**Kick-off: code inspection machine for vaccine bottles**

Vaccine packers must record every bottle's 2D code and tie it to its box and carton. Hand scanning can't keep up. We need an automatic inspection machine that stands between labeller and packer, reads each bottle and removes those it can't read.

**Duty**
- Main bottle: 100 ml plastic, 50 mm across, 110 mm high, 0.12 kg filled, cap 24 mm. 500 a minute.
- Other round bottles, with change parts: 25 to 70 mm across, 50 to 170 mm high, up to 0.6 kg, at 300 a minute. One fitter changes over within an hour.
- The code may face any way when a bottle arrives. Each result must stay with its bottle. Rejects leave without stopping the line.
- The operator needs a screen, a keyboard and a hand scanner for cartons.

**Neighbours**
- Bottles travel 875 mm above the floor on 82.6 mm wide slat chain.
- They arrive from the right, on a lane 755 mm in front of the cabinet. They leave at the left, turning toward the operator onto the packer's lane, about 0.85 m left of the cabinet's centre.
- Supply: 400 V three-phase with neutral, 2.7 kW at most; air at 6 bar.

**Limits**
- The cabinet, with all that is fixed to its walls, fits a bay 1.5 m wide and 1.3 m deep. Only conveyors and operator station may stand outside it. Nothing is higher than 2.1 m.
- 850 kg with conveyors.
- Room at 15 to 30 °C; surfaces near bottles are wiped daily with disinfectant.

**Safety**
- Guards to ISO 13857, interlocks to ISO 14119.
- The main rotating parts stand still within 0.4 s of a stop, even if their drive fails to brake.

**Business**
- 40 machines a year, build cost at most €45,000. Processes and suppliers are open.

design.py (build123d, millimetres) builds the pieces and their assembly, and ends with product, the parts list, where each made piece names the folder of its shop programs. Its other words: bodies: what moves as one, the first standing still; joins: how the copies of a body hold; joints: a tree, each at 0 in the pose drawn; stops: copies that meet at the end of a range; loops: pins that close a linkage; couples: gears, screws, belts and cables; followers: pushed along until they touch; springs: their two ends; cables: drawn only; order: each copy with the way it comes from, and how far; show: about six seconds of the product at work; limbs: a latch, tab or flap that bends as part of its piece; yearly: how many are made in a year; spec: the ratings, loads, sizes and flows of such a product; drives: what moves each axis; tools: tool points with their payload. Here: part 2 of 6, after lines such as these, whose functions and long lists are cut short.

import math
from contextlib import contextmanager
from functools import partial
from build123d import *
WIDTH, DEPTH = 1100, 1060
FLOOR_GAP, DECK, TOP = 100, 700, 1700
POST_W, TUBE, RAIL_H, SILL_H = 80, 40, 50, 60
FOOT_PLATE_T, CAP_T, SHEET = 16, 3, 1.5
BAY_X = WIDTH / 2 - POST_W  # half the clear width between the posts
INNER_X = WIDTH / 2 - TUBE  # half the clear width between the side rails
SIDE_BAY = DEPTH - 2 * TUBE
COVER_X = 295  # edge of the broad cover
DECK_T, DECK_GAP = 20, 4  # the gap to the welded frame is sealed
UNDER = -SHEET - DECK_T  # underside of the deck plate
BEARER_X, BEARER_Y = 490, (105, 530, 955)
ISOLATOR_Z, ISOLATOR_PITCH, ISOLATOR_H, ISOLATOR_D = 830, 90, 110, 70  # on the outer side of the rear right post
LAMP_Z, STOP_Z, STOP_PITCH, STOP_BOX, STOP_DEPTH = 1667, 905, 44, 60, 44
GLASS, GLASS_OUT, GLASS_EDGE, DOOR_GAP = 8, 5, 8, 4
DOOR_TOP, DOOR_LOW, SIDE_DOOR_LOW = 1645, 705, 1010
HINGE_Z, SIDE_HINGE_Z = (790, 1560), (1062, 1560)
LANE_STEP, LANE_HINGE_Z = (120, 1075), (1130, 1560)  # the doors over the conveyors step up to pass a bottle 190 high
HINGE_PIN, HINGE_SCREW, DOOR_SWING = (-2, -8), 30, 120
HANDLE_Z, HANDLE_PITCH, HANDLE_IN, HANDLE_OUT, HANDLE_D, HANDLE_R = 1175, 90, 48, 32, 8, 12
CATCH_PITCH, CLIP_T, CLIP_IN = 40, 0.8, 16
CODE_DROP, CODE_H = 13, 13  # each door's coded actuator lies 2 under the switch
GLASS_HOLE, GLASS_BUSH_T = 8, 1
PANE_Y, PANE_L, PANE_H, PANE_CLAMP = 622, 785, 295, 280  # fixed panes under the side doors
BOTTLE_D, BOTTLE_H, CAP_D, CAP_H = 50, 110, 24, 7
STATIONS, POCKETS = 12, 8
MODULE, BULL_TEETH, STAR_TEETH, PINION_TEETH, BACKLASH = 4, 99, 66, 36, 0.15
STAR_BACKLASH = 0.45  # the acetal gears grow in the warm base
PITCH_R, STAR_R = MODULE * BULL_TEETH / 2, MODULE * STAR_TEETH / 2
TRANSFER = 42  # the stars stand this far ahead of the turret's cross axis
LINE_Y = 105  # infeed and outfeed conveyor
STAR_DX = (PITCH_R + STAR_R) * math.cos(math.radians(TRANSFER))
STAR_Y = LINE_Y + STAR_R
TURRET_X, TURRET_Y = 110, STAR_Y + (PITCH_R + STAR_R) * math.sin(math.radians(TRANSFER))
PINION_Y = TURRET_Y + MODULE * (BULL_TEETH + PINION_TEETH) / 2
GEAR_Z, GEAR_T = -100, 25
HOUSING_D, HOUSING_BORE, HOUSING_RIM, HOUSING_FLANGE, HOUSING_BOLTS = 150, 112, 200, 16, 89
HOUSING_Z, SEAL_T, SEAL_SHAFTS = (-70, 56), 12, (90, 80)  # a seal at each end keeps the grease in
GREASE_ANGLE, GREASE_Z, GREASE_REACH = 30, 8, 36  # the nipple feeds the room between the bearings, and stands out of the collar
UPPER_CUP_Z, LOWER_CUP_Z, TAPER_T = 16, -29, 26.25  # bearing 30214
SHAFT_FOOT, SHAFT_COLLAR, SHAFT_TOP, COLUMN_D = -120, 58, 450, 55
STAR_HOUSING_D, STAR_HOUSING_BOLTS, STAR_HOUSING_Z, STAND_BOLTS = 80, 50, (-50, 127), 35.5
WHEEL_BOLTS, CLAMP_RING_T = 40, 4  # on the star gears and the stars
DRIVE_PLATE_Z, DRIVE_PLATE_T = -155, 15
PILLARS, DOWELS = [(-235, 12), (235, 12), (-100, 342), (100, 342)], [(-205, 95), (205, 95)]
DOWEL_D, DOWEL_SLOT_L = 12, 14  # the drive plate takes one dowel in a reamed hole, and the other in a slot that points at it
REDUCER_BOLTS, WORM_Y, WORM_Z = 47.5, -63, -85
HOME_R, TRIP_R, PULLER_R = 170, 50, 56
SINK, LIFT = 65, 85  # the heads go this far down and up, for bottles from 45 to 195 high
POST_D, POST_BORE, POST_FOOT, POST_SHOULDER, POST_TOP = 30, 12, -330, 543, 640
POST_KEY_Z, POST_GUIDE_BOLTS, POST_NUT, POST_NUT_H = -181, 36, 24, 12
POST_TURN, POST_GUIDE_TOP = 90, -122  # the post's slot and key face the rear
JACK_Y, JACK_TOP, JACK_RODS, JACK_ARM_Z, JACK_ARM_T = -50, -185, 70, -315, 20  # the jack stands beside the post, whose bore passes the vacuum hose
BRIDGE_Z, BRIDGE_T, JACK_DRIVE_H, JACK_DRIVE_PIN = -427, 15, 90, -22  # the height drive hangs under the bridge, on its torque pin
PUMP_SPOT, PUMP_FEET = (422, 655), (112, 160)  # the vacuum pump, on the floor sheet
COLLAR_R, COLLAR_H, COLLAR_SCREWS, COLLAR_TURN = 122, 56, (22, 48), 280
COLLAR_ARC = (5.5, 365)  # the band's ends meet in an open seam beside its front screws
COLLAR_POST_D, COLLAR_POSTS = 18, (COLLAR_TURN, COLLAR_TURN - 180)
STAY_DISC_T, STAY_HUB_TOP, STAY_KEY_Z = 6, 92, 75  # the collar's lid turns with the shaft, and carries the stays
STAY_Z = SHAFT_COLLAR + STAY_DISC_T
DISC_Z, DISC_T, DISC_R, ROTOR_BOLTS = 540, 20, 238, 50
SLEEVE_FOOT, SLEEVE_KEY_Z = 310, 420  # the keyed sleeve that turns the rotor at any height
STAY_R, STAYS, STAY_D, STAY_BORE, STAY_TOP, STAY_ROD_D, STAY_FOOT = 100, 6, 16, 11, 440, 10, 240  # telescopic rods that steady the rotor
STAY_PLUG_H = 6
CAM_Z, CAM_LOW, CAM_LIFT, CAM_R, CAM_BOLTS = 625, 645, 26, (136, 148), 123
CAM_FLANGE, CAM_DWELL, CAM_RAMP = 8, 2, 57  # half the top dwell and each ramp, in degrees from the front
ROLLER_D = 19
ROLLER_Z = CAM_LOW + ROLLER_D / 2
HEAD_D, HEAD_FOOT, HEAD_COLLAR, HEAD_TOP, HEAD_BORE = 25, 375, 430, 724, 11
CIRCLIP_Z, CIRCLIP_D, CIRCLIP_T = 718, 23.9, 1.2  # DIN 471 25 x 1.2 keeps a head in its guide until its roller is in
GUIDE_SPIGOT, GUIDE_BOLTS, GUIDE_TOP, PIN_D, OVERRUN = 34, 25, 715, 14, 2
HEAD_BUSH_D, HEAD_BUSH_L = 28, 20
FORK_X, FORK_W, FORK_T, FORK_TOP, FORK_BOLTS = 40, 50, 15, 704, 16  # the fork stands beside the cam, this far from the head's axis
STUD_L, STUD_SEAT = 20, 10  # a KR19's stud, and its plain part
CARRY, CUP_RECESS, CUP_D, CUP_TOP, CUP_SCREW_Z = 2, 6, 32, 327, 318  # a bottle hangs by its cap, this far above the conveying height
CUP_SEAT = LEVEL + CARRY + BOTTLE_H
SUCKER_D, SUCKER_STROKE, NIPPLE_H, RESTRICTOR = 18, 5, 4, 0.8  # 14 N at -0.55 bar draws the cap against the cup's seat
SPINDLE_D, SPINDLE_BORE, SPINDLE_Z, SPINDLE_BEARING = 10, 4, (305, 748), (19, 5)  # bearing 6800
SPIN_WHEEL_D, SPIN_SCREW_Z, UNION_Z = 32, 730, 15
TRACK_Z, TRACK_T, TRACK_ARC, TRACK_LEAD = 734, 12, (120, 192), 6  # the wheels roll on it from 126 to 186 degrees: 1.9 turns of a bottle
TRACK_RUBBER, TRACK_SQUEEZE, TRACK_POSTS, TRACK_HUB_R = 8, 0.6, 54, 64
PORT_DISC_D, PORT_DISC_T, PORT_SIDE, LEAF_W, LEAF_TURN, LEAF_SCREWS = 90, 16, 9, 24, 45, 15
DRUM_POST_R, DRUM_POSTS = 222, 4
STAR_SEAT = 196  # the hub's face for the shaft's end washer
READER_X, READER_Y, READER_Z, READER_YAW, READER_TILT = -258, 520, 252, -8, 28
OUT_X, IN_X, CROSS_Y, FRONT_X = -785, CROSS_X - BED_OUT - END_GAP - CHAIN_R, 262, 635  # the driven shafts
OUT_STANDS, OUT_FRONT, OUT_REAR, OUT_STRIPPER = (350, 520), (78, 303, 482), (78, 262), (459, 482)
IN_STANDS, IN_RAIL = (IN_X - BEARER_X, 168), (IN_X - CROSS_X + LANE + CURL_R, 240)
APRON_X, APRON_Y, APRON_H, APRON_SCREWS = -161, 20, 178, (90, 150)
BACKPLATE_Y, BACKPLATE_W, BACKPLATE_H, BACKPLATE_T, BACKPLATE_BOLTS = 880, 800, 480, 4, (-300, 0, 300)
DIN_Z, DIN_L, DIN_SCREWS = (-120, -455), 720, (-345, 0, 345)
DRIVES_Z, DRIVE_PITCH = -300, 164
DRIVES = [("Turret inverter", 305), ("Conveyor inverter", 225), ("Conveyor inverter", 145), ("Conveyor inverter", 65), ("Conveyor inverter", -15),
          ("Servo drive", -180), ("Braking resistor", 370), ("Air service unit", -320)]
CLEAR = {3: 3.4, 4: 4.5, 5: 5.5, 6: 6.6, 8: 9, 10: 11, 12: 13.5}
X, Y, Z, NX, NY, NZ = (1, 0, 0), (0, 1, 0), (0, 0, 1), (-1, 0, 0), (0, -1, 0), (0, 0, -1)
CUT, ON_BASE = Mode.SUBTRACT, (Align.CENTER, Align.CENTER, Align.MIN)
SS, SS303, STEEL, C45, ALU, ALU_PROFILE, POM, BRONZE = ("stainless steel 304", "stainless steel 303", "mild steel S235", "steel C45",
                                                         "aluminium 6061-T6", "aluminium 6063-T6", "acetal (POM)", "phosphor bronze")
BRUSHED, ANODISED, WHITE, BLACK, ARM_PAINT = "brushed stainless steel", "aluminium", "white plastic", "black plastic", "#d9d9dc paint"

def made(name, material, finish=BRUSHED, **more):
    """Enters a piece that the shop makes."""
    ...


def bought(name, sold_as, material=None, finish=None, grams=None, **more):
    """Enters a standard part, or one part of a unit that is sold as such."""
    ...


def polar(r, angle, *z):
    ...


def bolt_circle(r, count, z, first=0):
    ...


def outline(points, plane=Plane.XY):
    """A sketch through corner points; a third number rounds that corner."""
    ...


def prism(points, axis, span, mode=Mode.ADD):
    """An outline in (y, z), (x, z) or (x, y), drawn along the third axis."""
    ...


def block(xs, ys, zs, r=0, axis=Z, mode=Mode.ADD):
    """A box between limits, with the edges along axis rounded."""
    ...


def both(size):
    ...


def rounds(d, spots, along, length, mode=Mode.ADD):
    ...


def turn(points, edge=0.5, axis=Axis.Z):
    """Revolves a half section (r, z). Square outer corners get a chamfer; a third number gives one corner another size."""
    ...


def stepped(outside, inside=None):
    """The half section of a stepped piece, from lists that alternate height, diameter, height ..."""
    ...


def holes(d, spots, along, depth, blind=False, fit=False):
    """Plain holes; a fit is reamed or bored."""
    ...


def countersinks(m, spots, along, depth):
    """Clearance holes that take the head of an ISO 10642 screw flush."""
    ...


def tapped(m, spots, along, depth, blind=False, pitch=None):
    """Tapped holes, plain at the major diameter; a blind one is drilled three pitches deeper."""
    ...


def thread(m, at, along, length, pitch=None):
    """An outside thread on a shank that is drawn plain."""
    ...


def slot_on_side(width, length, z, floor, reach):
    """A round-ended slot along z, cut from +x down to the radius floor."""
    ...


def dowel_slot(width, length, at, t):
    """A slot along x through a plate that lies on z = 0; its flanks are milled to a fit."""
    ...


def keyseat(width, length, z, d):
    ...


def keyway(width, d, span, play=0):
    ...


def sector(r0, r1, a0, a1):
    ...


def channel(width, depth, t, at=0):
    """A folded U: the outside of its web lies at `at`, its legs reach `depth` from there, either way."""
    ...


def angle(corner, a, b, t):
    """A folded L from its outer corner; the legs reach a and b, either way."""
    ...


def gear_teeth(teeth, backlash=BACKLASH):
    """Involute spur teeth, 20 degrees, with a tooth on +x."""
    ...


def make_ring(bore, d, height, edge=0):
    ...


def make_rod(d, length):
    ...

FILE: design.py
@bought("Latch", "flush lift-and-turn panel latch 26 x 78 with key lock, grip 40", "zinc", "chrome", 120)
def make_latch():
    with BuildPart() as latch:
        block(both(26), (-5, 0), (-59, 19), 6, Y)
        block(both(18), (-5, -3), (-54, 10), 5, Y, CUT)
        block(both(15), (-6, -3), (-52, 8), 4, Y)
        rounds(6, [(0, -6, -38)], Y, 1, CUT)
        rounds(22, [(0, 0, 0)], Y, 16)
        block(both(14), (16, TUBE), both(14), 2, Y)
        block(both(8), (TUBE, TUBE + 2.5), both(8))
        tapped(5, [(0, TUBE + 2.5, 0)], NY, 12)
        thread(22, (0, 0, 0), Y, 16, 1)
    return latch.part


@bought("Latch tongue", "straight cam for a panel latch, 65 long", STEEL, "zinc steel", 32)
def make_latch_tongue():
    with BuildPart() as tongue:
        block(both(20), (TUBE, TUBE + 3), (-10, 68), 6, Y)
        block(both(8.1), (TUBE, TUBE + 3), both(8.1), mode=CUT)
    return tongue.part


ISOLATOR = "enclosed main switch 25 A, 3 poles with neutral and earth terminals, lockable, IP65, with two cable glands"
ISOLATOR_GLANDS = [(ISOLATOR_D - 25, y, -ISOLATOR_H / 2 - 22) for y in both(36)]


@bought("Isolator box", ISOLATOR, "PC V0", "grey plastic", 300)
def make_isolator_box():
    with BuildPart() as box:
        block((0, ISOLATOR_D), both(80), both(ISOLATOR_H), 6, X)
        rounds(26, ISOLATOR_GLANDS, Z, 22)
        holes(CLEAR[4], [(0, 0, z) for z in both(ISOLATOR_PITCH)], X, 4)
        holes(8, [(ISOLATOR_D, 0, z) for z in both(ISOLATOR_PITCH)], NX, ISOLATOR_D - 4)
    return box.part


@bought("Isolator", ISOLATOR, "PA6 V0", "#c0281e plastic", 60)
def make_isolator():
    with BuildPart() as switch:
        block((0, 8), both(64), both(64), 6, X)
        rounds(50, [(8, 0, 0)], X, 12)
        block((20, 34), both(12), both(50), 3, X)
    return switch.part


bought("Hinge pin", "ISO2338 4x50", finish="stainless steel")(partial(make_rod, 4, 50))


@bought("Hinge leaf", "weld-on leaf for a glass door hinge, stainless, with a stop at 120 degrees", SS, "polished stainless steel", 45)
def make_hinge_leaf():
    u, v = HINGE_PIN
    stop = [Vector(u, v) + Vector(s, -4).rotate(Axis.Z, -DOOR_SWING) for s in (3, 9)]
    with BuildPart() as leaf:
        block((-22, 0), (-3, 0), both(50), 3, Y)
        for z in (-25, 15):
            rounds(9, [(u, v, z)], Z, 10)
            block((u - 4.5, 0), (v, -3), (z, z + 10))
        rounds(4, [(u, v, -25)], Z, 50, CUT)
        prism([(stop[0].X, -3), (stop[0].X, stop[0].Y), (stop[1].X, stop[1].Y), (-14, stop[1].Y), (-14, -3)], Z, both(28))
    return leaf.part


@bought("Hinge clamp", "glass clamp with hinge eye for 8 mm glass, stainless", SS, "polished stainless steel", 85)
def make_hinge_clamp():
    u, v = HINGE_PIN
    with BuildPart() as clamp:
        prism([(4, -22), (48, -22, 21), (48, 22, 21), (4, 22)], Y, (-12, 4))
        block((u, 5), (-12, -4), both(29.8))
        rounds(8.6, [(u, v, -14.9)], Z, 29.8)
        rounds(4.1, [(u, v, -15)], Z, 30, CUT)
        block((GLASS_EDGE, 50), (-GLASS_OUT - GLASS / 2, GLASS / 2 - GLASS_OUT), both(50), mode=CUT)
        holes(CLEAR[5], [(HINGE_SCREW, -12, 0)], Y, 3)
        tapped(5, [(HINGE_SCREW, -1, 0)], Y, 5)
    return clamp.part


def make_door(span, low, hinges, step=None):
    with BuildPart() as glass:
        block((GLASS_EDGE, span - DOOR_GAP / 2), both(GLASS), (low - DECK, DOOR_TOP - DECK), 2, Y)
        if step:
            block((-20, step[0]), both(GLASS), (0, step[1] - DECK), 12, Y, CUT)
        holes(GLASS_HOLE, [(HINGE_SCREW, -GLASS / 2, z - DECK) for z in hinges], Y, GLASS)
        holes(GLASS_HOLE, [(span - HANDLE_IN, -GLASS / 2, HANDLE_Z - DECK + dz) for dz in both(HANDLE_PITCH)], Y, GLASS)
    return glass.part


DOORS = {"Front door": ((BAY_X + COVER_X) / 2, DOOR_LOW, HINGE_Z), "Rear door": (BAY_X, DOOR_LOW, HINGE_Z),
         "Side door": (SIDE_BAY / 2, SIDE_DOOR_LOW, SIDE_HINGE_Z), "Lane door": (SIDE_BAY / 2, SIDE_DOOR_LOW, LANE_HINGE_Z, LANE_STEP)}
for name, sizes in DOORS.items():
    bought(name, f"toughened glass 8 mm, {sizes[0] - GLASS_EDGE - DOOR_GAP / 2:.0f} x {DOOR_TOP - sizes[1]}, cut to shape and drilled", "glass", "clear")(partial(make_door, *sizes))


@bought("Side pane", f"toughened glass 8 mm, {PANE_L} x {PANE_H}, drilled", "glass", "clear")
def make_side_pane():
    with BuildPart() as glass:
        block(both(PANE_L), both(GLASS), (5, 5 + PANE_H), 2, Y)
        holes(GLASS_HOLE, [(x, -GLASS / 2, 28) for x in (-PANE_CLAMP, PANE_CLAMP)], Y, GLASS)
    return glass.part


@bought("Pane clamp", "weld-on glass clamp for 8 mm glass, stainless", SS, "polished stainless steel", 90)
def make_pane_clamp():
    with BuildPart() as clamp:
        prism([(-22, 0), (22, 0), (22, 46, 21), (-22, 46, 21)], Y, (-7, 9))
        block(both(50), both(GLASS), (5, 50), mode=CUT)
        holes(CLEAR[5], [(0, -7, 28)], Y, 3)
        tapped(5, [(0, GLASS / 2, 28)], Y, 5)
    return clamp.part


@made("Bow handle", SS, "polished stainless steel")
def make_bow_handle():
    ends = [(x, 0, 0) for x in both(HANDLE_PITCH)]
    with BuildPart() as handle:
        with BuildLine(Plane.XZ):
            FilletPolyline((ends[0][0], 0), (ends[0][0], HANDLE_OUT), (ends[1][0], HANDLE_OUT), (ends[1][0], 0), radius=HANDLE_R)
        with BuildSketch(Plane(origin=ends[0])):
            Circle(HANDLE_D / 2)
        sweep()
        tapped(4, ends, Z, 10, blind=True)
    return handle.part


@bought("Strike clip", "strike clip for 8 mm glass, for a magnetic catch", "stainless steel 430", "polished stainless steel", 6)
def make_strike_clip():  # bonded on; its inner leg lies toward +y
    with BuildPart() as clip:
        prism([(-12, CLIP_T), (-12, -26, 6), (12, -26, 6), (12, CLIP_T)], Y, both(GLASS + 2 * CLIP_T))
        block(both(30), both(GLASS), (-30, 0), mode=CUT)
        block(both(30), (0, GLASS), (-30, 1 - CODE_DROP), mode=CUT)
    return clip.part


@bought("Door actuator", f"RFID actuator 25 x {CODE_H} x 13 for a safety switch, individually coded to ISO 14119", "PA6-GF30", "grey plastic", 12)
def make_door_actuator():  # bonded to the glass, so that it can't be taken off to cheat the switch
    with BuildPart() as actuator:
        block(both(25), (0, 13), (-CODE_H, 0), 2, Y)
    return actuator.part


@bought("Door switch", "magnetic catch 2 x 40 N for two doors, with a two-channel RFID safety switch for each, 24 V", "PA6-GF30", "grey plastic", 45)
def make_door_switch():
    with BuildPart() as switch:
        block(both(56), (GLASS / 2 - GLASS_OUT + CLIP_T, 24), (-16, 0), 2)
        holes(CLEAR[4], [(x, TUBE / 2 - 8, 0) for x in both(CATCH_PITCH)], NZ, 16)
        holes(8, [(x, TUBE / 2 - 8, -16) for x in both(CATCH_PITCH)], Z, 4)
    return switch.part


LAMP = "tower lamp 50 mm, red, amber and green, 24 V 3 W, on a folding foot"
LAMP_OUT = 45


@bought("Lamp foot", LAMP, "ABS", WHITE, 190)
def make_lamp_foot():
    with BuildPart() as foot:
        block((-5, 0), both(30), both(42), 8, X)
        block((-LAMP_OUT, -5), both(16), both(20), 4, X)
        rounds(38, [(-LAMP_OUT, -13, 0)], Y, 26)
        rounds(22, [(-LAMP_OUT, 0, 10)], Z, 23)
        rounds(50, [(-LAMP_OUT, 0, 33)], Z, 50)
        rounds(9, [(-LAMP_OUT, -13, 0)], Y, 3, CUT)
        holes(CLEAR[4], [(0, 0, z) for z in both(30)], NX, 5)
    return foot.part


def make_lamp_tier(tier):
    with BuildPart() as lens:
        with Locations((-LAMP_OUT, 0, 83 + 41 * tier)):
            Cylinder(25, 41, align=ON_BASE)
        chamfer(lens.edges().filter_by(GeomType.CIRCLE), 1.5)
    return lens.part


for tier, (name, colour) in enumerate((("Green lamp", "#19d94a"), ("Amber lamp", "#e0a010"), ("Red lamp", "#b0202c"))):
    bought(name, LAMP, "PC", f"{colour} plastic", 45)(partial(make_lamp_tier, tier))

STOP = "emergency stop station 60 x 60, 40 mm head, 2 NC"


@bought("Stop box", STOP, "PC", "yellow plastic", 130)
def make_stop_box():
    with BuildPart() as box:
        block((0, STOP_DEPTH), both(STOP_BOX), both(STOP_BOX), 6, X)
        holes(CLEAR[4], [(0, 0, z) for z in both(STOP_PITCH)], X, 4)
        holes(8, [(STOP_DEPTH, 0, z) for z in both(STOP_PITCH)], NX, STOP_DEPTH - 4)
    return box.part


@bought("Stop button", STOP, "PC", "red plastic", 25)
def make_stop_button():
    with BuildPart() as head:
        turn([(0, 0), (14, 0), (14, 10), (11, 10), (11, 16), (17.5, 18), (17.5, 25), (12, 29), (0, 30)], 0)
    return head.part


# ======== Deck, and the drive under it
def about(centre, spots):
    return [(centre[0] + x, centre[1] + y, *z) for x, y, *z in spots]


TURRET = (TURRET_X, TURRET_Y)
STARS = {-1: (TURRET_X - STAR_DX, STAR_Y), 1: (TURRET_X + STAR_DX, STAR_Y)}  # outfeed, infeed
HOUSING_SPOTS = about(TURRET, bolt_circle(HOUSING_BOLTS, 6, 0))
STAR_SPOTS = [s for centre in STARS.values() for s in about(centre, bolt_circle(STAR_HOUSING_BOLTS, 4, 0, 45))]
PUMP_BOLTS = [(x, y, 0) for x in both(PUMP_FEET[0]) for y in both(PUMP_FEET[1])]
COLLAR_SPOTS = about(TURRET, [polar(COLLAR_R - SHEET - COLLAR_POST_D / 2, a, 0) for a in COLLAR_POSTS])
READER_SPOT = (READER_X, READER_Y, 0)
STAND_SPOTS = [(OUT_X + x, LINE_Y, 0) for x in OUT_STANDS] + [(IN_X - x, LINE_Y, 0) for x in IN_STANDS]
APRON_SPOTS = [(APRON_X + 11, y, 0) for y in APRON_SCREWS]
GLAND_SPOTS = [(-300, 600, 0), (-300, 645, 0), (-305, 330, 0)]  # reader and its network, and the reject eye
DECK_BOLTS = [(x, y, 0) for x in (-BEARER_X, BEARER_X) for y in BEARER_Y if (x, y, 0) not in STAND_SPOTS]  # the infeed stand's screw is the sixth
BACKPLATE_SPOTS = [(x, BACKPLATE_Y - 24, 0) for x in BACKPLATE_BOLTS]
LIFTING_SPOTS = [(x, y, 0) for x in both(880) for y in (300, 860)]  # for four eye bolts; set screws plug them
DECK_LIMITS = (both(2 * (INNER_X - DECK_GAP)), (TUBE + DECK_GAP, DEPTH - TUBE - DECK_GAP))


@made("Deck plate", STEEL, "grey paint")
def make_deck_plate():
    with BuildPart() as deck:
        block(*DECK_LIMITS, (-DECK_T, 0), 5)
        holes(HOUSING_D, [(*TURRET, 0)], NZ, DECK_T, fit=True)
        holes(STAR_HOUSING_D, [(*c, 0) for c in STARS.values()], NZ, DECK_T, fit=True)
        holes(DOWEL_D, about(TURRET, [(*p, 0) for p in DOWELS]), NZ, DECK_T, fit=True)
        tapped(12, about(TURRET, [(*p, 0) for p in PILLARS]) + LIFTING_SPOTS, NZ, DECK_T)
        tapped(10, HOUSING_SPOTS + DECK_BOLTS, NZ, DECK_T)
        tapped(8, STAR_SPOTS + BACKPLATE_SPOTS, NZ, DECK_T)
        tapped(6, APRON_SPOTS, NZ, DECK_T)
        tapped(20, GLAND_SPOTS, NZ, DECK_T, pitch=1.5)
        holes(CLEAR[10], STAND_SPOTS, NZ, DECK_T)
        holes(CLEAR[8], [*COLLAR_SPOTS, READER_SPOT], NZ, DECK_T)
    return deck.part


@made("Deck skin", SS)
def make_deck_skin():
    with BuildPart() as skin:
        block(*DECK_LIMITS, (-SHEET, 0), 5)
        holes(HOUSING_D + 2, [(*TURRET, 0)], NZ, SHEET)
        holes(STAR_HOUSING_D + 2, [(*c, 0) for c in STARS.values()], NZ, SHEET)
        holes(21, GLAND_SPOTS, NZ, SHEET)
        holes(CLEAR[12], LIFTING_SPOTS, NZ, SHEET)
        holes(CLEAR[10], HOUSING_SPOTS + STAND_SPOTS, NZ, SHEET)
        holes(CLEAR[8], STAR_SPOTS + [*COLLAR_SPOTS, READER_SPOT], NZ, SHEET)
        holes(CLEAR[6], APRON_SPOTS, NZ, SHEET)
    return skin.part


@made("Main housing", STEEL, "blackened steel")
def make_main_housing():
    with BuildPart() as housing:
        low, high = HOUSING_Z
        turn(stepped([low, HOUSING_D - 0.05, 0, HOUSING_RIM, HOUSING_FLANGE, HOUSING_D, high], [low, 124.97, LOWER_CUP_Z, HOUSING_BORE, UPPER_CUP_Z, 124.97, high]), 1)
        holes(CLEAR[10], bolt_circle(HOUSING_BOLTS, 6, HOUSING_FLANGE), NZ, HOUSING_FLANGE)
        mouth, inward = polar(HOUSING_RIM / 2, GREASE_ANGLE, GREASE_Z), polar(-1, GREASE_ANGLE, 0)
        tapped(6, [mouth], inward, 8, blind=True)
        holes(4, [mouth], inward, (HOUSING_RIM - HOUSING_BORE) / 2 + 0.5)
    return housing.part


TAPER = "single-row tapered roller bearing, bore 70, outside 125, 26.25 wide (30214)"


@bought("Taper bearing cup", TAPER, "bearing steel 100Cr6", "ground steel", 420)
def make_taper_bearing_cup():
    with BuildPart() as cup:
        turn([(54, 0), (62.5, 0, 1.5), (62.5, 21), (59, 21)], 0)
    return cup.part


@bought("Taper bearing cone", TAPER, "bearing steel 100Cr6", "ground steel", 830)
def make_taper_bearing_cone():
    with BuildPart() as cone:
        turn([(35, 2.25), (54.5, 2.25), (58.95, 21), (47, 23), (47, TAPER_T), (35, TAPER_T, 1.5)], 0)
    return cone.part


def make_shaft_seal(d):
    r = d / 2
    with BuildPart() as seal:
        turn([(r, 3), (r + 3, 0), (r + 5, 9), (59, 9), (59, 0), (62.5, 0), (62.5, SEAL_T), (r + 2, SEAL_T), (r, 4)], 0)
    return seal.part


for name, d in zip(("Lower shaft seal", "Shaft seal"), SEAL_SHAFTS):
    bought(name, f"rotary shaft seal {d} x 125 x {SEAL_T}, type A, NBR", "rubber NBR", "black rubber", 95)(partial(make_shaft_seal, d))


@bought("Grease nipple", f"grease nipple M6, DIN 71412 A, on a straight extension, {GREASE_REACH} long", SS303, "stainless steel", 12)
def make_grease_nipple():
    neck = GREASE_REACH - 8
    with BuildPart() as nipple:
        turn([(0, -6), (3, -6), (3, 0), (4, 0), (4, neck), (2.4, neck + 1), (2.4, neck + 3), (3.25, neck + 5), (2, GREASE_REACH), (0, GREASE_REACH)], 0)
        with BuildSketch(Plane.XY.offset(neck - 5)):
            RegularPolygon(4, 6, major_radius=False)
        extrude(amount=5)
        rounds(2, [(0, 0, -6)], Z, GREASE_REACH + 5, CUT)
        thread(6, (0, 0, 0), NZ, 6)
    return nipple.part


@made("Main shaft", SS)
def make_main_shaft():
    with BuildPart() as shaft:
        turn(stepped([SHAFT_FOOT, 65, GEAR_Z - 2, 62, GEAR_Z + 2, 70.03, UPPER_CUP_Z + TAPER_T, SEAL_SHAFTS[1], SHAFT_COLLAR, COLUMN_D - 0.04, SHAFT_TOP],
                     [SHAFT_FOOT, 32, SHAFT_TOP - 27, 38, SHAFT_TOP]), 1)
        thread(65, (0, 0, SHAFT_FOOT), Z, GEAR_Z - 2 - SHAFT_FOOT, 2)
        keyseat(14, 28, GEAR_Z + 17, 70)
        keyseat(10, 28, STAY_KEY_Z, COLUMN_D)
        keyseat(10, 40, SLEEVE_KEY_Z, COLUMN_D)
    return shaft.part


@bought("Shaft nut", "bearing lock nut KMK 13, M65 x 2, with its locking insert", C45, "blackened steel", 210)
def make_shaft_nut():
    with BuildPart() as nut:
        Cylinder(42.5, 14, align=ON_BASE)
        with PolarLocations(42.5, 4):
            Box(6, 7, 14, align=ON_BASE, mode=CUT)
        tapped(65, [(0, 0, 0)], Z, 14, pitch=2)
    return nut.part


@made("Gear spacer", STEEL, "blackened steel")
def make_gear_spacer():  # the lower seal runs on it
    span = (GEAR_Z + GEAR_T, LOWER_CUP_Z - TAPER_T)
    with BuildPart() as spacer:
        turn(stepped([span[0], SEAL_SHAFTS[0], span[1]], [span[0], 70.1, span[1]]), 1)
        keyway(14, 70, span)
    return spacer.part


@made("Bull gear", C45, "blackened steel")
def make_bull_gear():
    with BuildPart() as gear:
        extrude(gear_teeth(BULL_TEETH), amount=GEAR_T, dir=Z)
        holes(70.06, [(0, 0, GEAR_T)], NZ, GEAR_T, fit=True)
        holes(80, bolt_circle(112, 6, GEAR_T, 30), NZ, GEAR_T)
        tapped(8, [polar(HOME_R, 0, GEAR_T)], NZ, GEAR_T)  # the home sensor's target
        tapped(8, bolt_circle(PULLER_R, 3, GEAR_T, 60), NZ, GEAR_T)  # for a puller
        keyway(14, 70, (0, GEAR_T))
    return gear.part


@made("Pinion", C45, "blackened steel")
def make_pinion():
    with BuildPart() as gear:
        turn(stepped([-20, 50, 0, MODULE * (PINION_TEETH + 2), GEAR_T + 2], [-20, 25, GEAR_T + 2]))
        extrude(Plane.XY.offset(-20) * gear_teeth(PINION_TEETH), amount=50, dir=Z, mode=Mode.INTERSECT)
        keyway(8, 25, (-20, GEAR_T + 2))
    return gear.part


@made("Star gear", POM, WHITE)
def make_star_gear():
    with BuildPart() as gear:
        extrude(gear_teeth(STAR_TEETH, STAR_BACKLASH), amount=GEAR_T, dir=Z)
        holes(60.05, [(0, 0, GEAR_T)], NZ, GEAR_T, fit=True)
        holes(CLEAR[6], bolt_circle(WHEEL_BOLTS, 4, GEAR_T, 45), NZ, GEAR_T)
    return gear.part


@made("Clamp ring", SS)
def make_clamp_ring():  # spreads four screws' force over an acetal wheel
    with BuildPart() as ring:
        Cylinder(WHEEL_BOLTS + 11, CLAMP_RING_T, align=ON_BASE)
        holes(61, [(0, 0, 0)], Z, CLAMP_RING_T)
        holes(CLEAR[6], bolt_circle(WHEEL_BOLTS, 4, 0, 45), Z, CLAMP_RING_T)
    return ring.part


@made("End washer", SS303)
def make_end_washer():
    with BuildPart() as washer:
        turn(stepped([0, 38, 5], [0, CLEAR[8], 5]))
    return washer.part


@made("Star housing", SS303)
def make_star_housing():
    low, high = STAR_HOUSING_Z
    with BuildPart() as housing:
        turn(stepped([low, STAR_HOUSING_D - 0.05, 0, 118, 12, STAR_HOUSING_D, high], [low, 61.98, low + 16, 55, high - 16, 61.98, high]), 1)
        holes(CLEAR[8], bolt_circle(STAR_HOUSING_BOLTS, 4, 12, 45), NZ, 12)
        tapped(4, bolt_circle(STAND_BOLTS, 4, high, 45), NZ, 12, blind=True)
    return housing.part


@made("Star shaft", SS303)
def make_star_shaft():
    with BuildPart() as shaft:
        turn(stepped([-138, 29.98, STAR_HOUSING_Z[0], 30.01, STAR_HOUSING_Z[1], 36, 150, 24.97, STAR_SEAT - 2]), 1)
        keyseat(8, 40, GEAR_Z + 10, 30)
        keyseat(8, 32, 172, 25)
        tapped(8, [(0, 0, STAR_SEAT - 2)], NZ, 16, blind=True)
    return shaft.part


@bought("Torque limiter", "ball-detent torque limiter 20 N m, one place a turn, bore 30, flange type", C45, "blackened steel", 2300)
def make_torque_limiter():
    with BuildPart() as clutch:
        turn(stepped([-138, 76, -128, 116, -125, 76, -112, 96, GEAR_Z, 60, GEAR_Z + GEAR_T, 44, -54, 38, STAR_HOUSING_Z[0]], [-138, 30, STAR_HOUSING_Z[0]]))
        keyway(8, 30, (-138, STAR_HOUSING_Z[0]))
        tapped(6, bolt_circle(WHEEL_BOLTS, 4, GEAR_Z, 45), NZ, 12)
        tapped(6, [(-22, 0, -62)], X, 8)
    return clutch.part


TRIP_SPOTS = [polar(PITCH_R + STAR_R - TRIP_R, a) for a in (180 + TRANSFER, -TRANSFER)]
SENSOR_SPOTS = TRIP_SPOTS + [polar(HOME_R, 150)]
REDUCER = (0, PINION_Y - TURRET_Y)

@made("Drive plate", STEEL, "grey paint")
def make_drive_plate():
    t = DRIVE_PLATE_T
    with BuildPart() as plate:
        prism([(-235, -210, 20), (-180, -210, 20), (-90, -70, 40), (90, -70, 40), (180, -210, 20), (235, -210, 20), (262, 30, 30), (120, 368, 30),
               (-120, 368, 30), (-262, 30, 30)], Z, (0, t))
        holes(50, [(0, 0, t)], NZ, t, fit=True)
        holes(80, [(*REDUCER, t)], NZ, t, fit=True)
        holes(100, [(0, 135, t)], NZ, t)
        holes(CLEAR[12], [(*p, t) for p in PILLARS], NZ, t)
        holes(DOWEL_D, [(*DOWELS[0], t)], NZ, t, fit=True)
        dowel_slot(DOWEL_D, DOWEL_SLOT_L, DOWELS[1], t)
        holes(CLEAR[8], about(REDUCER, bolt_circle(REDUCER_BOLTS, 4, t, 45)) + [(x, JACK_Y, t) for x in (-JACK_RODS, JACK_RODS)], NZ, t)
        tapped(6, bolt_circle(POST_GUIDE_BOLTS, 4, t, 45), NZ, t)
        tapped(12, [(*p, t) for p in SENSOR_SPOTS], NZ, t, pitch=1)
    return plate.part


PILLAR_L = UNDER - DRIVE_PLATE_Z - DRIVE_PLATE_T


@made("Drive pillar", STEEL, "zinc steel")
def make_drive_pillar():
    with BuildPart() as pillar:
        turn(stepped([0, 30, PILLAR_L], [0, 13, PILLAR_L]))
    return pillar.part


@made("Drive dowel", C45, "blackened steel")
def make_drive_dowel():  # pressed into the deck; two of them set the drive plate, and with it the pinion's mesh and the post's guide
    with BuildPart() as dowel:
        turn(stepped([1 - DRIVE_PLATE_T, DOWEL_D - 0.02, 0.5, 20, PILLAR_L, DOWEL_D + 0.03, PILLAR_L + DECK_T - 2]), 1)
    return dowel.part


@bought("Proximity sensor", "inductive proximity sensor M12 x 1, 24 V PNP, 4 mm", "brass", "nickel", 35)
def make_proximity_sensor():
    with BuildPart() as sensor:
        turn(stepped([-66, 9, -60, 12, 0]))
        thread(12, (0, 0, 0), NZ, 60, 1)
    return sensor.part


GEARMOTOR = "worm gearmotor: IEC 80 motor 0.75 kW, 1400 rpm, 400 V 1.9 A, with a spring-applied brake of 5 N m, 24 V 25 W, on a worm reducer size 63, 10:1"


def finned(d, start, along, length, fins):
    """A motor's ribbed shell."""
    with BuildSketch(Plane(origin=start, z_dir=along)) as shell:
        Circle(d / 2 - 8)
        with PolarLocations(d / 2 - 6, fins):
            Rectangle(12, 3)
    extrude(shell.sketch, amount=length)


@bought("Reducer case", GEARMOTOR, "aluminium", "#1746a8 paint", 4200)
def make_reducer_case():
    with BuildPart() as case:
        rounds(80, [(0, 0, 0)], Z, 3)
        rounds(130, [(0, 0, 0)], NZ, 14)
        rounds(90, [(0, 0, -14)], NZ, 20)
        block(both(144), (-102, 72), (WORM_Z - 51, WORM_Z + 51), 16)
        rounds(74, [(70, WORM_Y, WORM_Z)], X, 15)
        rounds(120, [(85, WORM_Y, WORM_Z)], X, 10)
        rounds(104, [(0, 0, WORM_Z - 18)], Z, 36, CUT)
        rounds(38, [(-36, WORM_Y, WORM_Z)], X, 72, CUT)
        rounds(25.04, [(-60, WORM_Y, WORM_Z)], X, 155, CUT)
        rounds(35.04, [(0, 0, WORM_Z - 51)], Z, 150, CUT)
        tapped(8, bolt_circle(REDUCER_BOLTS, 4, 0, 45), NZ, 14)
        tapped(4, [(x, 0, WORM_Z - 51) for x in both(76)], Z, 10)
    return case.part


@bought("Reducer output", GEARMOTOR, C45, "steel", 2100)
def make_reducer_output():
    top = GEAR_Z + GEAR_T - DRIVE_PLATE_Z
    with BuildPart() as shaft:
        turn(stepped([WORM_Z - 98, 12, WORM_Z - 50, 35, WORM_Z - 17.9, 89, WORM_Z + 17.9, 35, top - 45, 24.98, top]))
        keyseat(8, 36, top - 23, 25)
        tapped(8, [(0, 0, top)], NZ, 18)
    return shaft.part


@bought("Main motor", GEARMOTOR, "aluminium", "#1746a8 paint", 9400)
def make_main_motor():
    with BuildPart() as motor:
        rounds(120, [(95, WORM_Y, WORM_Z)], X, 20)
        finned(156, (115, WORM_Y, WORM_Z), X, 150, 24)
        rounds(156, [(265, WORM_Y, WORM_Z)], X, 112)  # cowl over brake and fan
        block((130, 228), (WORM_Y + 60, WORM_Y + 124), (WORM_Z - 49, WORM_Z + 49), 8, Y)
        rounds(25.04, [(95, WORM_Y, WORM_Z)], X, 190, CUT)
        rounds(76, [(135, WORM_Y, WORM_Z)], X, 110, CUT)
    return motor.part


@bought("Main motor rotor", GEARMOTOR, C45, "steel", 2600)
def make_main_motor_rotor():
    with BuildPart() as rotor:
        rounds(25, [(-59, WORM_Y, WORM_Z)], X, 343)
        rounds(36, [(-35.9, WORM_Y, WORM_Z)], X, 71.8)
        rounds(75, [(140, WORM_Y, WORM_Z)], X, 100)
    return rotor.part


ENCODER = "hollow-shaft incremental encoder 58 mm, 1000 pulses, 24 V, bore 12"


@bought("Encoder body", ENCODER, "aluminium", "black paint", 220)
def make_encoder_body():
    with BuildPart() as body:
        block(both(88), both(16), (-2, 0), 7)
        rounds(58, [(0, 0, 0)], NZ, 38)
        rounds(20.05, [(0, 0, 0)], NZ, 38, CUT)
        holes(CLEAR[4], [(x, 0, 0) for x in both(76)], NZ, 2)
    return body.part


def make_set_ring(d, height):
    """A ring on a 12 mm shaft, with a hole for its set screw."""
    with BuildPart() as ring:
        turn(stepped([0, d, height], [0, 12, height]), 0)
        tapped(4, [(d / 2, 0, height - 4)], NX, d / 2 - 5)
    return ring.part


bought("Encoder hub", ENCODER, SS, "steel", 65)(partial(make_set_ring, 20, 46))


# Head height: a motor-driven screw jack lifts the keyed centre post, which carries cam, track and rotor
@made("Centre post", SS303)
def make_centre_post():
    relief, seat, arm = POST_NUT - 2.3, 24.97, JACK_ARM_Z
    section = stepped([POST_FOOT, POST_NUT, arm - 2, relief, arm + 1, seat, arm + JACK_ARM_T, POST_D - 0.04, POST_SHOULDER, 25.01, CAM_Z - 22, seat,
                       CAM_Z - 3, relief, CAM_Z, POST_NUT, POST_TOP], [POST_FOOT, POST_BORE, POST_TOP])
    with BuildPart() as part:
        turn([(r, z, 0 if r == seat / 2 else 0.5) for r, z in section])  # the threads lead the hubs onto their seats
        thread(POST_NUT, (0, 0, POST_FOOT), Z, arm - 2 - POST_FOOT, 1.5)
        thread(POST_NUT, (0, 0, POST_TOP), NZ, POST_TOP - CAM_Z, 1.5)
        slot_on_side(7.05, SINK + LIFT + 7.05, POST_KEY_Z + (SINK - LIFT) / 2, POST_D / 2 - 4, POST_D / 2)
        keyseat(6, 16, CAM_Z - 12, 25)
    return part.part


@made("Jack arm", STEEL, "zinc steel")
def make_jack_arm():
    with BuildPart() as arm:
        block(both(50), (JACK_Y - 25, 25), (0, JACK_ARM_T), 20)
        holes(25, [(0, 0, JACK_ARM_T)], NZ, JACK_ARM_T, fit=True)
        holes(22, [(0, JACK_Y, JACK_ARM_T)], NZ, JACK_ARM_T, fit=True)
    return arm.part


@made("Jack nut", BRONZE, "bronze")
def make_jack_nut():
    with BuildPart() as nut:
        turn(stepped([-10, 29.5, 0, 22.05, JACK_ARM_T]))
        tapped(16, [(0, 0, -10)], Z, JACK_ARM_T + 10)
    return nut.part


@made("Jack screw", C45, "blackened steel")
def make_jack_screw():  # it locks itself
    seat = BRIDGE_Z + BRIDGE_T + 9
    with BuildPart() as part:
        turn(stepped([BRIDGE_Z - JACK_DRIVE_H - 5, 11.97, seat - 4, 12.02, seat, 16, JACK_TOP]), 1)
        thread(16, (0, 0, JACK_TOP), NZ, JACK_TOP - JACK_ARM_Z + SINK + 13)
    return part.part


@made("Post guide", "cast iron", "blackened steel")
def make_post_guide():
    with BuildPart() as guide:
        turn(stepped([DRIVE_PLATE_Z - 50, 50, DRIVE_PLATE_Z - 12, 88, DRIVE_PLATE_Z, 49.96, POST_GUIDE_TOP], [DRIVE_PLATE_Z - 50, POST_D, POST_GUIDE_TOP]), 1)
        holes(CLEAR[6], bolt_circle(POST_GUIDE_BOLTS, 4, DRIVE_PLATE_Z, 45), NZ, 12)
        tapped(10, [(0, 25, POST_KEY_Z)], NY, 12)
    return guide.part


@bought("Dog screw", "set screw with dog point ISO 4028 M10 x 20", C45, "blackened steel", 9)
def make_dog_screw():
    with BuildPart() as part:
        turn(stepped([-20, 7, -15, 10, 0]))
        thread(10, (0, 0, 0), NZ, 15)
    return part.part


@made("Jack rod", STEEL, "zinc steel")
def make_jack_rod():
    length = DRIVE_PLATE_Z - BRIDGE_Z - BRIDGE_T
    with BuildPart() as rod:
        turn(stepped([0, 20, length]))
        tapped(8, [(0, 0, 0)], Z, 18, blind=True)
        tapped(8, [(0, 0, length)], NZ, 18, blind=True)
    return rod.part


@made("Jack bridge", STEEL, "grey paint")
def make_jack_bridge():
    with BuildPart() as bridge:
        block(both(2 * JACK_RODS + 36), both(64), (0, BRIDGE_T), 12)
        holes(6.2, [(0, JACK_DRIVE_PIN, BRIDGE_T)], NZ, BRIDGE_T)
        holes(18, [(0, 0, BRIDGE_T)], NZ, BRIDGE_T, fit=True)
        holes(CLEAR[8], [(x, 0, BRIDGE_T) for x in (-JACK_RODS, JACK_RODS)], NZ, BRIDGE_T)
    return bridge.part


THRUST = "axial ball bearing, bore 12, outside 26, 9 high (51101)"
bought("Thrust bearing seat", THRUST, "bearing steel 100Cr6", "ground steel", 14)(partial(make_ring, 12.2, 26, 6.2))
bought("Thrust bearing washer", THRUST, "bearing steel 100Cr6", "ground steel", 8)(partial(make_ring, 12, 26, 2.8, 0.3))


JACK_DRIVE = "positioning drive: DC gear motor 24 V 2.4 A, 2 N m, 100 rpm, with absolute encoder, controller and drive bus, hollow shaft 12"


@bought("Height drive", JACK_DRIVE, "aluminium", "black paint", 950)
def make_height_drive():
    with BuildPart() as case:
        block(both(56), (-62, 24), (8.5 - JACK_DRIVE_H, -0.5), 6)
        rounds(6, [(0, JACK_DRIVE_PIN, -0.5)], Z, 10)
        rounds(14, [(-28, -42, -JACK_DRIVE_H / 2)], NX, 12)  # its socket
        rounds(20.05, [(0, 0, 0)], NZ, JACK_DRIVE_H, CUT)
    return case.part


@bought("Height drive hub", JACK_DRIVE, SS, "steel", 150)
def make_height_drive_hub():
    with BuildPart() as hub:
        turn(stepped([0, 20, JACK_DRIVE_H - 8.4, 24, JACK_DRIVE_H], [0, 12, JACK_DRIVE_H]), 0)
        tapped(5, [(12, 0, JACK_DRIVE_H - 4)], NX, 7)
    return hub.part


PUMP_Z, PUMP_INLET, PUMP_PLUG = 85, (-78, -80, 115), (-45, 45, 160)  # the motor's axis, and where hose and cable arrive


@bought("Vacuum pump", "dry rotary vane vacuum pump 8 m3/h, motor 230 V 350 W 3.9 A, with filter, regulator, vacuum switch and four rubber feet M6", "aluminium", "#6f7270 paint", 11500)
def make_vacuum_pump():
    with BuildPart() as pump:
        rounds(24, PUMP_BOLTS, Z, 15)
        block(both(PUMP_FEET[0] + 28), both(PUMP_FEET[1] + 28), (15, 30), 12)
        block(both(120), (-115, -45), (25, 145), 20, Y)
        finned(130, (0, -45, PUMP_Z), Y, 115, 20)
        rounds(130, [(0, 70, PUMP_Z)], Y, 45)
        block(both(90), (-25, 65), (135, 175), 6)
        rounds(20, [PUMP_INLET], X, 20)
        rounds(8, [PUMP_INLET], X, 30, CUT)
        tapped(6, PUMP_BOLTS, Z, 10)
    return pump.part


# Electrical panel: x as in the machine, y from the plate's face toward the rear
@made("Backplate", STEEL, "zinc steel")
def make_backplate():
    t = BACKPLATE_T
    with BuildPart() as plate:
        prism(channel(BACKPLATE_W, -30, t), Z, (UNDER - BACKPLATE_H, UNDER - 2 * t - 1))
        prism(angle((0, UNDER), -38, -BACKPLATE_H, t), X, both(BACKPLATE_W - 4 * t - 2))
        holes(CLEAR[8], [(x, y - BACKPLATE_Y, UNDER) for x, y, _ in BACKPLATE_SPOTS], NZ, t)
        tapped(4, [(x, 0, z) for x in DIN_SCREWS for z in DIN_Z] + [(x, 0, DRIVES_Z + dz) for _, x in DRIVES for dz in both(DRIVE_PITCH)], NY, t)
    return plate.part


@bought("Mounting rail", f"top-hat rail TS35 x 7.5, {DIN_L} long", STEEL, "zinc steel", 240)
def make_mounting_rail():
    half = [(0, 13.5), (6.5, 13.5), (6.5, 17.5), (7.5, 17.5), (7.5, 12.5), (1, 12.5)]
    with BuildPart() as part:
        prism(half + [(y, -z) for y, z in half[::-1]], X, both(DIN_L))
        holes(CLEAR[4], [(x, 0, 0) for x in DIN_SCREWS], Y, 1)
    return part.part


def make_module(w, h, depth):
    """A unit that clips onto the top-hat rail, with a terminal shelf above and below."""
    with BuildPart() as unit:
        block(both(w), (3, 0.7 * depth), both(h))
        block(both(w), (3, depth), both(h / 2))
        prism([(3, -17), (6.4, -17), (6.4, -17.6), (7.5, -17.6), (7.5, 17.6), (6.4, 17.6), (6.4, 17), (3, 17)], X, both(w), CUT)
    return unit.part


def make_drive_unit(w, depth):
    with BuildPart() as unit:
        block(both(w), (0, 3), both(DRIVE_PITCH + 12), 3, Y)
        block(both(w), (0, depth), both(DRIVE_PITCH - 14), 3)
        block(both(w - 14), (depth, depth + 3), (15, 60), 2, Y)
        holes(CLEAR[4], [(0, 0, z) for z in both(DRIVE_PITCH)], Y, 3)
    return unit.part


for name, sold_as, colour, grams, sizes in (
        ("Main breaker", "circuit breaker 3 poles C16", WHITE, 350, (54, 84, 74)),
        ("Drive breakers", "circuit breakers: 3 poles C10 for the inverters, 3 x 1 pole C6 for the servo drive, the vacuum pump and the 24 V supply", WHITE, 700, (108, 84, 74)),
        ("Contactor", "contactor 3 poles 12 A, coil 24 V, with mirror contact", "grey plastic", 480, (45, 78, 95)),
        ("Power supply", "rail power supply 230 V to 24 V 240 W", "grey plastic", 900, (60, 124, 115)),
        ("Safety relay", "two-channel safety relay 24 V, with instant contacts and contacts delayed 0.2 s", "yellow plastic", 320, (45, 100, 115)),
        ("PLC", "PLC 24 V with fast counter, 24 inputs, 16 transistor outputs, drive bus and Ethernet", "dark grey plastic", 550, (130, 100, 80)),
        ("Ethernet switch", "Ethernet switch 5 ports 24 V", "dark grey plastic", 250, (32, 100, 80)),
        ("Terminal row", "row of 72 rail terminals 2.5 mm2, a relay 16 A for the vacuum pump, and two earth terminals 16 mm2, whose feet bond the rail", "grey plastic", 750, (420, 50, 48))):
    bought(name, sold_as, "PC V0", colour, grams)(partial(make_module, *sizes))
for name, sold_as, colour, grams, sizes in (
        ("Turret inverter", "frequency inverter 400 V 0.75 kW 2.6 A with braking chopper and drive bus", "dark grey plastic", 1200, (80, 125)),
        ("Braking resistor", "braking resistor 400 ohm 100 W in a touch-safe case", "grey plastic", 300, (40, 40)),
        ("Conveyor inverter", "frequency inverter 400 V 0.4 kW 1.5 A with drive bus", "dark grey plastic", 800, (66, 110)),
        ("Servo drive", "servo drive 230 V 200 W, 1.6 A, 5.8 A peak, with 24 V logic supply, drive bus and master encoder input", BLACK, 800, (45, 125)),
        ("Air service unit", "filter regulator with 24 V dump valve, G1/4, 6 bar", "grey plastic", 650, (90, 70))):
    bought(name, sold_as, "PC-ABS V0", colour, grams)(partial(make_drive_unit, *sizes))


# ======== Turret
@made("Collar band", SS)
def make_collar_band():
    with BuildPart() as band:
        extrude(sector(COLLAR_R - SHEET, COLLAR_R, *COLLAR_ARC), amount=COLLAR_H, dir=Z)
        for side in (-1, 1):
            holes(CLEAR[4], [(side * COLLAR_R, 0, z) for z in COLLAR_SCREWS], (-side, 0, 0), SHEET + 0.5)
        holes(10, [polar(COLLAR_R, GREASE_ANGLE - COLLAR_TURN, GREASE_Z)], polar(-1, GREASE_ANGLE - COLLAR_TURN, 0), SHEET + 0.5)  # for the grease nipple
    return band.part


@made("Collar post", SS303)
def make_collar_post():
    with BuildPart() as part:
        turn(stepped([0, COLLAR_POST_D, COLLAR_H - 2]))
        tapped(8, [(0, 0, 0)], Z, 12, blind=True)
        tapped(4, [(COLLAR_POST_D / 2, 0, z) for z in COLLAR_SCREWS], NX, COLLAR_POST_D)
    return part.part


@made("Stay disc", SS)
def make_stay_disc():
    with BuildPart() as disc:
        Cylinder(COLLAR_R, STAY_DISC_T, align=ON_BASE)
        holes(70.2, [(0, 0, 0)], Z, STAY_DISC_T)
        countersinks(6, bolt_circle(STAY_R, STAYS, 0), Z, STAY_DISC_T)
    return disc.part


@made("Stay hub", SS)
def make_stay_hub():
    span = (SHAFT_COLLAR, STAY_HUB_TOP)
    with BuildPart() as hub:
        turn(stepped([span[0], 70, STAY_Z, 76, span[1]], [span[0], COLUMN_D, span[1]]), 1)
        keyway(10, COLUMN_D, span)
        tapped(8, [(-38, 0, STAY_KEY_Z + 3)], X, 12)
    return hub.part


@made("Stay plug", SS)
def make_stay_plug():
    with BuildPart() as plug:
        turn(stepped([0, STAY_D, STAY_PLUG_H, STAY_BORE - 0.2, 24]))
        tapped(6, [(0, 0, 0)], Z, 14, blind=True)
    return plug.part


@made("Stay tube", SS, "polished stainless steel")
def make_stay_tube():
    low = STAY_Z + STAY_PLUG_H
    with BuildPart() as part:
        turn(stepped([low, STAY_D, STAY_TOP], [low, STAY_BORE, STAY_TOP - 10, 13, STAY_TOP]), 0.3)
    return part.part


@made("Stay rod", SS, "polished stainless steel")
def make_stay_rod():
    with BuildPart() as rod:
        turn(stepped([STAY_FOOT, STAY_ROD_D, DISC_Z]), 1)
        tapped(6, [(0, 0, DISC_Z)], NZ, 14, blind=True)
    return rod.part


# Upper rotor, inside the drum
def station_spots(offsets, z, inward=0):
    """Spots at each station, given along the tangent of the pitch circle."""
    return [tuple(Vector(PITCH_R - inward, y, z).rotate(Axis.Z, k * 360 / STATIONS)) for k in range(STATIONS) for y in offsets]


@made("Rotor hub", ALU, ANODISED)
def make_rotor_hub():
    top, flange = CAM_Z - 22, DISC_Z + DISC_T
    with BuildPart() as hub:
        turn(stepped([DISC_Z - 4, 61.96, flange, 118, flange + 12, 72, top], [DISC_Z - 4, 51.98, POST_SHOULDER + 15, 46, top - 15, 51.98, top]), 1)
        holes(CLEAR[6], bolt_circle(ROTOR_BOLTS, 6, flange + 12, 30), NZ, 12)
    return hub.part


@made("Drive sleeve", ALU, ANODISED)
def make_drive_sleeve():
    flange = DISC_Z - 12
    with BuildPart() as sleeve:
        turn(stepped([SLEEVE_FOOT, 76, flange, 118, DISC_Z], [SLEEVE_FOOT, COLUMN_D + 0.2, DISC_Z - 5, 62, DISC_Z]), 1)
        keyway(10, COLUMN_D, (SLEEVE_FOOT, DISC_Z), 0.05)
        tapped(6, bolt_circle(ROTOR_BOLTS, 6, DISC_Z, 30), NZ, 12)
    return sleeve.part


@made("Bearing spacer", SS303)
def make_bearing_spacer():
    span = (POST_SHOULDER + 15, CAM_Z - 37)
    with BuildPart() as spacer:
        turn(stepped([span[0], 32, span[1]], [span[0], 25.2, span[1]]))
    return spacer.part


@made("Rotor disc", ALU, ANODISED)
def make_rotor_disc():
    with BuildPart() as disc:
        Cylinder(DISC_R, DISC_T, align=ON_BASE)
        holes(62, [(0, 0, DISC_T)], NZ, DISC_T, fit=True)
        holes(GUIDE_SPIGOT, station_spots([0], DISC_T), NZ, DISC_T, fit=True)
        holes(70, bolt_circle(115, 6, DISC_T, 30), NZ, DISC_T)
        holes(CLEAR[6], bolt_circle(STAY_R, STAYS, DISC_T) + bolt_circle(DRUM_POST_R, DRUM_POSTS, DISC_T, 15) + bolt_circle(DRUM_POST_R, 2, DISC_T, LEAF_TURN), NZ, DISC_T)
        holes(CLEAR[6], bolt_circle(ROTOR_BOLTS, 6, DISC_T, 30) + station_spots(both(2 * FORK_BOLTS), DISC_T, FORK_X), NZ, DISC_T)
        tapped(5, station_spots(both(2 * GUIDE_BOLTS), DISC_T), NZ, DISC_T)
    return disc.part


@made("Cam carrier", ALU, ANODISED)
def make_cam_carrier():
    low = CAM_Z - 22
    with BuildPart() as carrier:
        turn(stepped([low, 33, low + 2, 50, CAM_Z - 14, 2 * CAM_R[0], CAM_Z], [low, 25, CAM_Z]))
        keyway(6, 25, (low, CAM_Z))
        tapped(6, bolt_circle(CAM_BOLTS, 6, CAM_Z, -POST_TURN), NZ, 14)
        holes(CLEAR[6], bolt_circle(TRACK_POSTS, 3, CAM_Z, 30 - POST_TURN), NZ, 14)
    return carrier.part


def cam_rise(a):
    """Height of the cam over its low track at a plan angle: a harmonic ramp each side of the dwell in front."""
    off = abs(a % 360 - 270) if a % 360 > 90 else 180
    return CAM_LIFT * (1 + math.cos(math.pi * min(max((off - CAM_DWELL) / CAM_RAMP, 0), 1))) / 2


def head_lift(a):
    """Where the roller rests on the cam."""
    r = ROLLER_D / 2
    return max(cam_rise(a + math.degrees(math.atan2(s, track))) + math.sqrt(r * r - s * s) - r for s in (k / 10 for k in range(-60, 61)) for track in CAM_R)


@made("Ring cam", "alloy steel 42CrMo4", "blackened steel")
def make_ring_cam():
    low, inner, outer = CAM_LOW - CAM_Z, CAM_R[0] - 4, CAM_R[1] + 4
    with BuildPart() as cam:
        turn(stepped([0, 2 * CAM_R[1], low + CAM_LIFT], [0, 224, CAM_FLANGE, 2 * CAM_R[0], low + CAM_LIFT]), 0)
        foot = CAM_DWELL + CAM_RAMP
        extrude(Plane.XY.offset(low) * sector(inner, outer, foot - 90, 270 - foot), amount=CAM_LIFT + 5, dir=Z, mode=CUT)
        for side in (-1, 1):
            angles = [270 + side * (CAM_DWELL + CAM_RAMP * k / 20) for k in range(21)]
            loft([outline([(inner, low + cam_rise(a)), (outer, low + cam_rise(a)), (outer, 60), (inner, 60)], Plane.XZ.rotated((0, 0, a))) for a in angles], mode=CUT)
        holes(CLEAR[6], bolt_circle(CAM_BOLTS, 6, CAM_FLANGE), NZ, CAM_FLANGE)
    return cam.part


# Carrying head: +x points to the turret's axis; heights with the roller on the low track
def pin_slot(width, floor, reach):
    """The roller pin's way, over the cam's lift and a little more."""
    slot_on_side(width, CAM_LIFT + 2 * OVERRUN + width, ROLLER_Z + CAM_LIFT / 2, floor, reach)


@made("Head guide", ALU, ANODISED)
def make_head_guide():  # the tube runs in a bush at each end, and the pin clears the slot
    flange = DISC_Z + DISC_T
    with BuildPart() as guide:
        turn(stepped([DISC_Z, GUIDE_SPIGOT - 0.08, flange, 60, flange + 8, 38, GUIDE_TOP],
                     [DISC_Z, HEAD_BUSH_D, DISC_Z + HEAD_BUSH_L, HEAD_D + 1, GUIDE_TOP - HEAD_BUSH_L, HEAD_BUSH_D, GUIDE_TOP]))
        pin_slot(PIN_D + 2, 9, 19)
        holes(CLEAR[5], [(0, y, flange + 8) for y in both(2 * GUIDE_BOLTS)], NZ, 8)
    return guide.part


bought("Head bush", f"dry sliding bush {HEAD_D} x {HEAD_BUSH_D} x {HEAD_BUSH_L}, PTFE lining on a stainless back", SS, "stainless steel", 17)(
    partial(make_ring, HEAD_D, HEAD_BUSH_D + 0.04, HEAD_BUSH_L, 0.3))


@made("Head fork", POM, WHITE)
def make_head_fork():  # it takes the ramp's side force next to the roller, and ends the head's travel
    foot = DISC_Z + DISC_T
    with BuildPart() as fork:
        block(both(FORK_T), both(FORK_W), (foot, FORK_TOP))
        pin_slot(PIN_D + 0.2, -FORK_T / 2, FORK_T / 2)
        tapped(6, [(0, y, foot) for y in both(2 * FORK_BOLTS)], Z, 18, blind=True)
    return fork.part


@made("Head tube", SS303)
def make_head_tube():
    (seat, width), r, groove = SPINDLE_BEARING, HEAD_D / 2 - 0.05, (CIRCLIP_Z, CIRCLIP_Z + CIRCLIP_T + 0.1)
    section = stepped([HEAD_FOOT, HEAD_D, HEAD_COLLAR - 8, 34, HEAD_COLLAR, 2 * r, HEAD_TOP],
                      [HEAD_FOOT, seat - 0.01, HEAD_FOOT + width, 16, HEAD_FOOT + width + 1, HEAD_BORE, HEAD_TOP - width - 1, 16, HEAD_TOP - width, seat - 0.01, HEAD_TOP])
    section[5:5] = [(r, groove[0], 0), (CIRCLIP_D / 2, groove[0]), (CIRCLIP_D / 2, groove[1]), (r, groove[1], 0)]
    with BuildPart() as part:
        turn(section)
        tapped(8, [(HEAD_D / 2, 0, ROLLER_Z)], NX, PIN_STUD + 2, pitch=1)
    return part.part


@bought("Head circlip", f"shaft circlip DIN 471 {HEAD_D} x {CIRCLIP_T}, groove {CIRCLIP_D} x 1.3", "spring steel", "blackened steel", 1.8)
def make_head_circlip():
    r = CIRCLIP_D / 2
    with BuildPart() as ring:
        with BuildSketch():
            with Locations((0, 0.6)):
                Circle(r + 2.4)
            with Locations((0, -r - 1)):
                Rectangle(12.2, 6.8)
            Circle(r + 4.4, mode=Mode.INTERSECT)
            Circle(r, mode=CUT)
            Rectangle(4.2, 2 * r, align=(Align.CENTER, Align.MAX), mode=CUT)
            with Locations(*[(x, -r - 1.8) for x in both(8.2)]):
                Circle(1, mode=CUT)
        extrude(amount=CIRCLIP_T)
    return ring.part


PIN_STUD = (HEAD_D - HEAD_BORE) / 2  # it stays in the tube's wall, clear of the spindle
PIN_L = PITCH_R - HEAD_D / 2 - CAM_R[1] - 0.5


@made("Roller pin", SS303)
def make_roller_pin():  # it runs in the fork, and is screwed in by its follower's hexagon; both threads take threadlocker
    with BuildPart() as pin:
        turn(stepped([-PIN_STUD, 8, -1.6, 6.5, 0, PIN_D, PIN_L], [-PIN_STUD, 0, PIN_L - STUD_SEAT, 8.01, PIN_L]), 0.5)
        thread(8, (0, 0, -PIN_STUD), Z, PIN_STUD - 1.6, 1)
        tapped(8, [(0, 0, PIN_L - STUD_SEAT)], NZ, STUD_L - STUD_SEAT + 2, blind=True)
    return pin.part


FOLLOWER = "cam follower KR19, 19 x 11, 32 long, stud M8, with hexagon socket"


@bought("Follower stud", FOLLOWER, "bearing steel 100Cr6", "steel", 17)
def make_follower_stud():
    with BuildPart() as stud:
        turn(stepped([-STUD_L, 8, 0, 15, 0.55, 10, 11.65, 15, 12.2]), 0.2)
        with BuildSketch(Plane.XY.offset(12.2)):
            RegularPolygon(2, 6, major_radius=False)
        extrude(amount=-4, mode=CUT)
        thread(8, (0, 0, -STUD_SEAT), NZ, STUD_L - STUD_SEAT)
    return stud.part


bought("Follower ring", FOLLOWER, "bearing steel 100Cr6", "steel", 14)(partial(make_ring, 10.04, ROLLER_D, 11))


@made("Spindle", SS)
def make_spindle():  # its bore takes the vacuum down to the cup
    low, high = SPINDLE_Z
    with BuildPart() as spindle:
        turn(stepped([low, SPINDLE_D - 0.02, high], [low, SPINDLE_BORE, high]), 0)
        tapped(5, [(0, 0, low)], Z, 6, blind=True)
        tapped(5, [(0, 0, high)], NZ, 6, blind=True)
    return spindle.part


@made("Cap cup", SS303, "polished stainless steel")
def make_cap_cup():  # a format part, which comes off by one screw: its cone centres the cap, and its seat holds it square
    mouth, cap_r, room, bore = CUP_SEAT - CUP_RECESS, CAP_D / 2 + 0.2, SUCKER_D / 2 + 1, SPINDLE_D / 2
    with BuildPart() as cup:
        turn([(cap_r + 2.5, mouth), (CUP_D / 2, mouth), (CUP_D / 2, CUP_TOP, 2), (8, CUP_TOP), (8, HEAD_FOOT - 2), (6.4, HEAD_FOOT - 2), (6.4, HEAD_FOOT, 0.2), (bore, HEAD_FOOT, 0.2),
              (bore, SPINDLE_Z[0]), (room, SPINDLE_Z[0]), (room, CUP_SEAT, 0.2), (cap_r, CUP_SEAT), (cap_r, CUP_SEAT - 1.5)])
        tapped(5, [(CUP_D / 2, 0, CUP_SCREW_Z)], NX, (CUP_D - SPINDLE_D) / 2 + 1)
    return cup.part


SUCKER = f"bellows suction cup {SUCKER_D}, silicone, stroke {SUCKER_STROKE}, on a nipple M5 with a restrictor of {RESTRICTOR}"


@bought("Cup nipple", SUCKER, "brass", "nickel", 3)
def make_cup_nipple():  # the restrictor keeps the vacuum up when a head is empty
    with BuildPart() as nipple:
        with BuildSketch():
            RegularPolygon(4, 6, major_radius=False)
        extrude(amount=-NIPPLE_H)
        turn(stepped([-NIPPLE_H - 4, 6, -1, 5, 4.5]), 0)
        rounds(RESTRICTOR, [(0, 0, 4.5)], NZ, NIPPLE_H + 8.5, CUT)
        thread(5, (0, 0, 0), Z, 4.5)
    return nipple.part


def make_suction_cup(lip):
    """Its lip lies at that height; drawn in, it lifts the bottle off the dead plate."""
    top, r = SPINDLE_Z[0] - NIPPLE_H, SUCKER_D / 2
    folds = [(x, top - 4 - (top - 4 - lip) * k / 3) for k, x in enumerate((5, r, 5.5, r))]
    with BuildPart() as cup:
        turn([(3, top), (5, top), *folds, *[(x - 1.2, z) for x, z in folds[::-1]], (3, top - 4)], 0)
    return cup.part


bought("Suction cup", SUCKER, "silicone", WHITE, 1.5)(partial(make_suction_cup, CUP_SEAT - SUCKER_STROKE))


@made("Spin wheel", ALU, ANODISED)
def make_spin_wheel():
    top = TRACK_Z + TRACK_T
    with BuildPart() as wheel:
        turn(stepped([HEAD_TOP, 12.8, HEAD_TOP + 2, SPIN_WHEEL_D, top], [HEAD_TOP, SPINDLE_D, top]), 0.3)
        tapped(5, [(SPIN_WHEEL_D / 2, 0, SPIN_SCREW_Z)], NX, (SPIN_WHEEL_D - SPINDLE_D) / 2 + 1)
    return wheel.part


def make_push_in(m, pitch, flats, length, hose):
    """A straight fitting; its thread points to -z."""
    with BuildPart() as fitting:
        with BuildSketch():
            RegularPolygon(flats / 2, 6, major_radius=False)
        extrude(amount=length - 5)
        turn(stepped([-5 * pitch, m, 1, flats - 1, length]), 0)
        rounds(m / 2, [(0, 0, -5 * pitch)], Z, length, CUT)
        rounds(hose, [(0, 0, length)], NZ, length - 3, CUT)
        thread(m, (0, 0, 0), NZ, 5 * pitch, pitch)
    return fitting.part


PORT_FITTING_L, FEED_FITTING_L, UNION_OUT = 17, 24, 18
bought("Port fitting", "push-in pneumatic fitting M5, 4 mm tube, straight", "brass", "nickel", 4)(partial(make_push_in, 5, 0.8, 9, PORT_FITTING_L, 4))
bought("Feed fitting", "push-in pneumatic fitting M12x1.5, 10 mm tube, straight", "brass", "nickel", 22)(partial(make_push_in, 12, 1.5, 17, FEED_FITTING_L, 10))
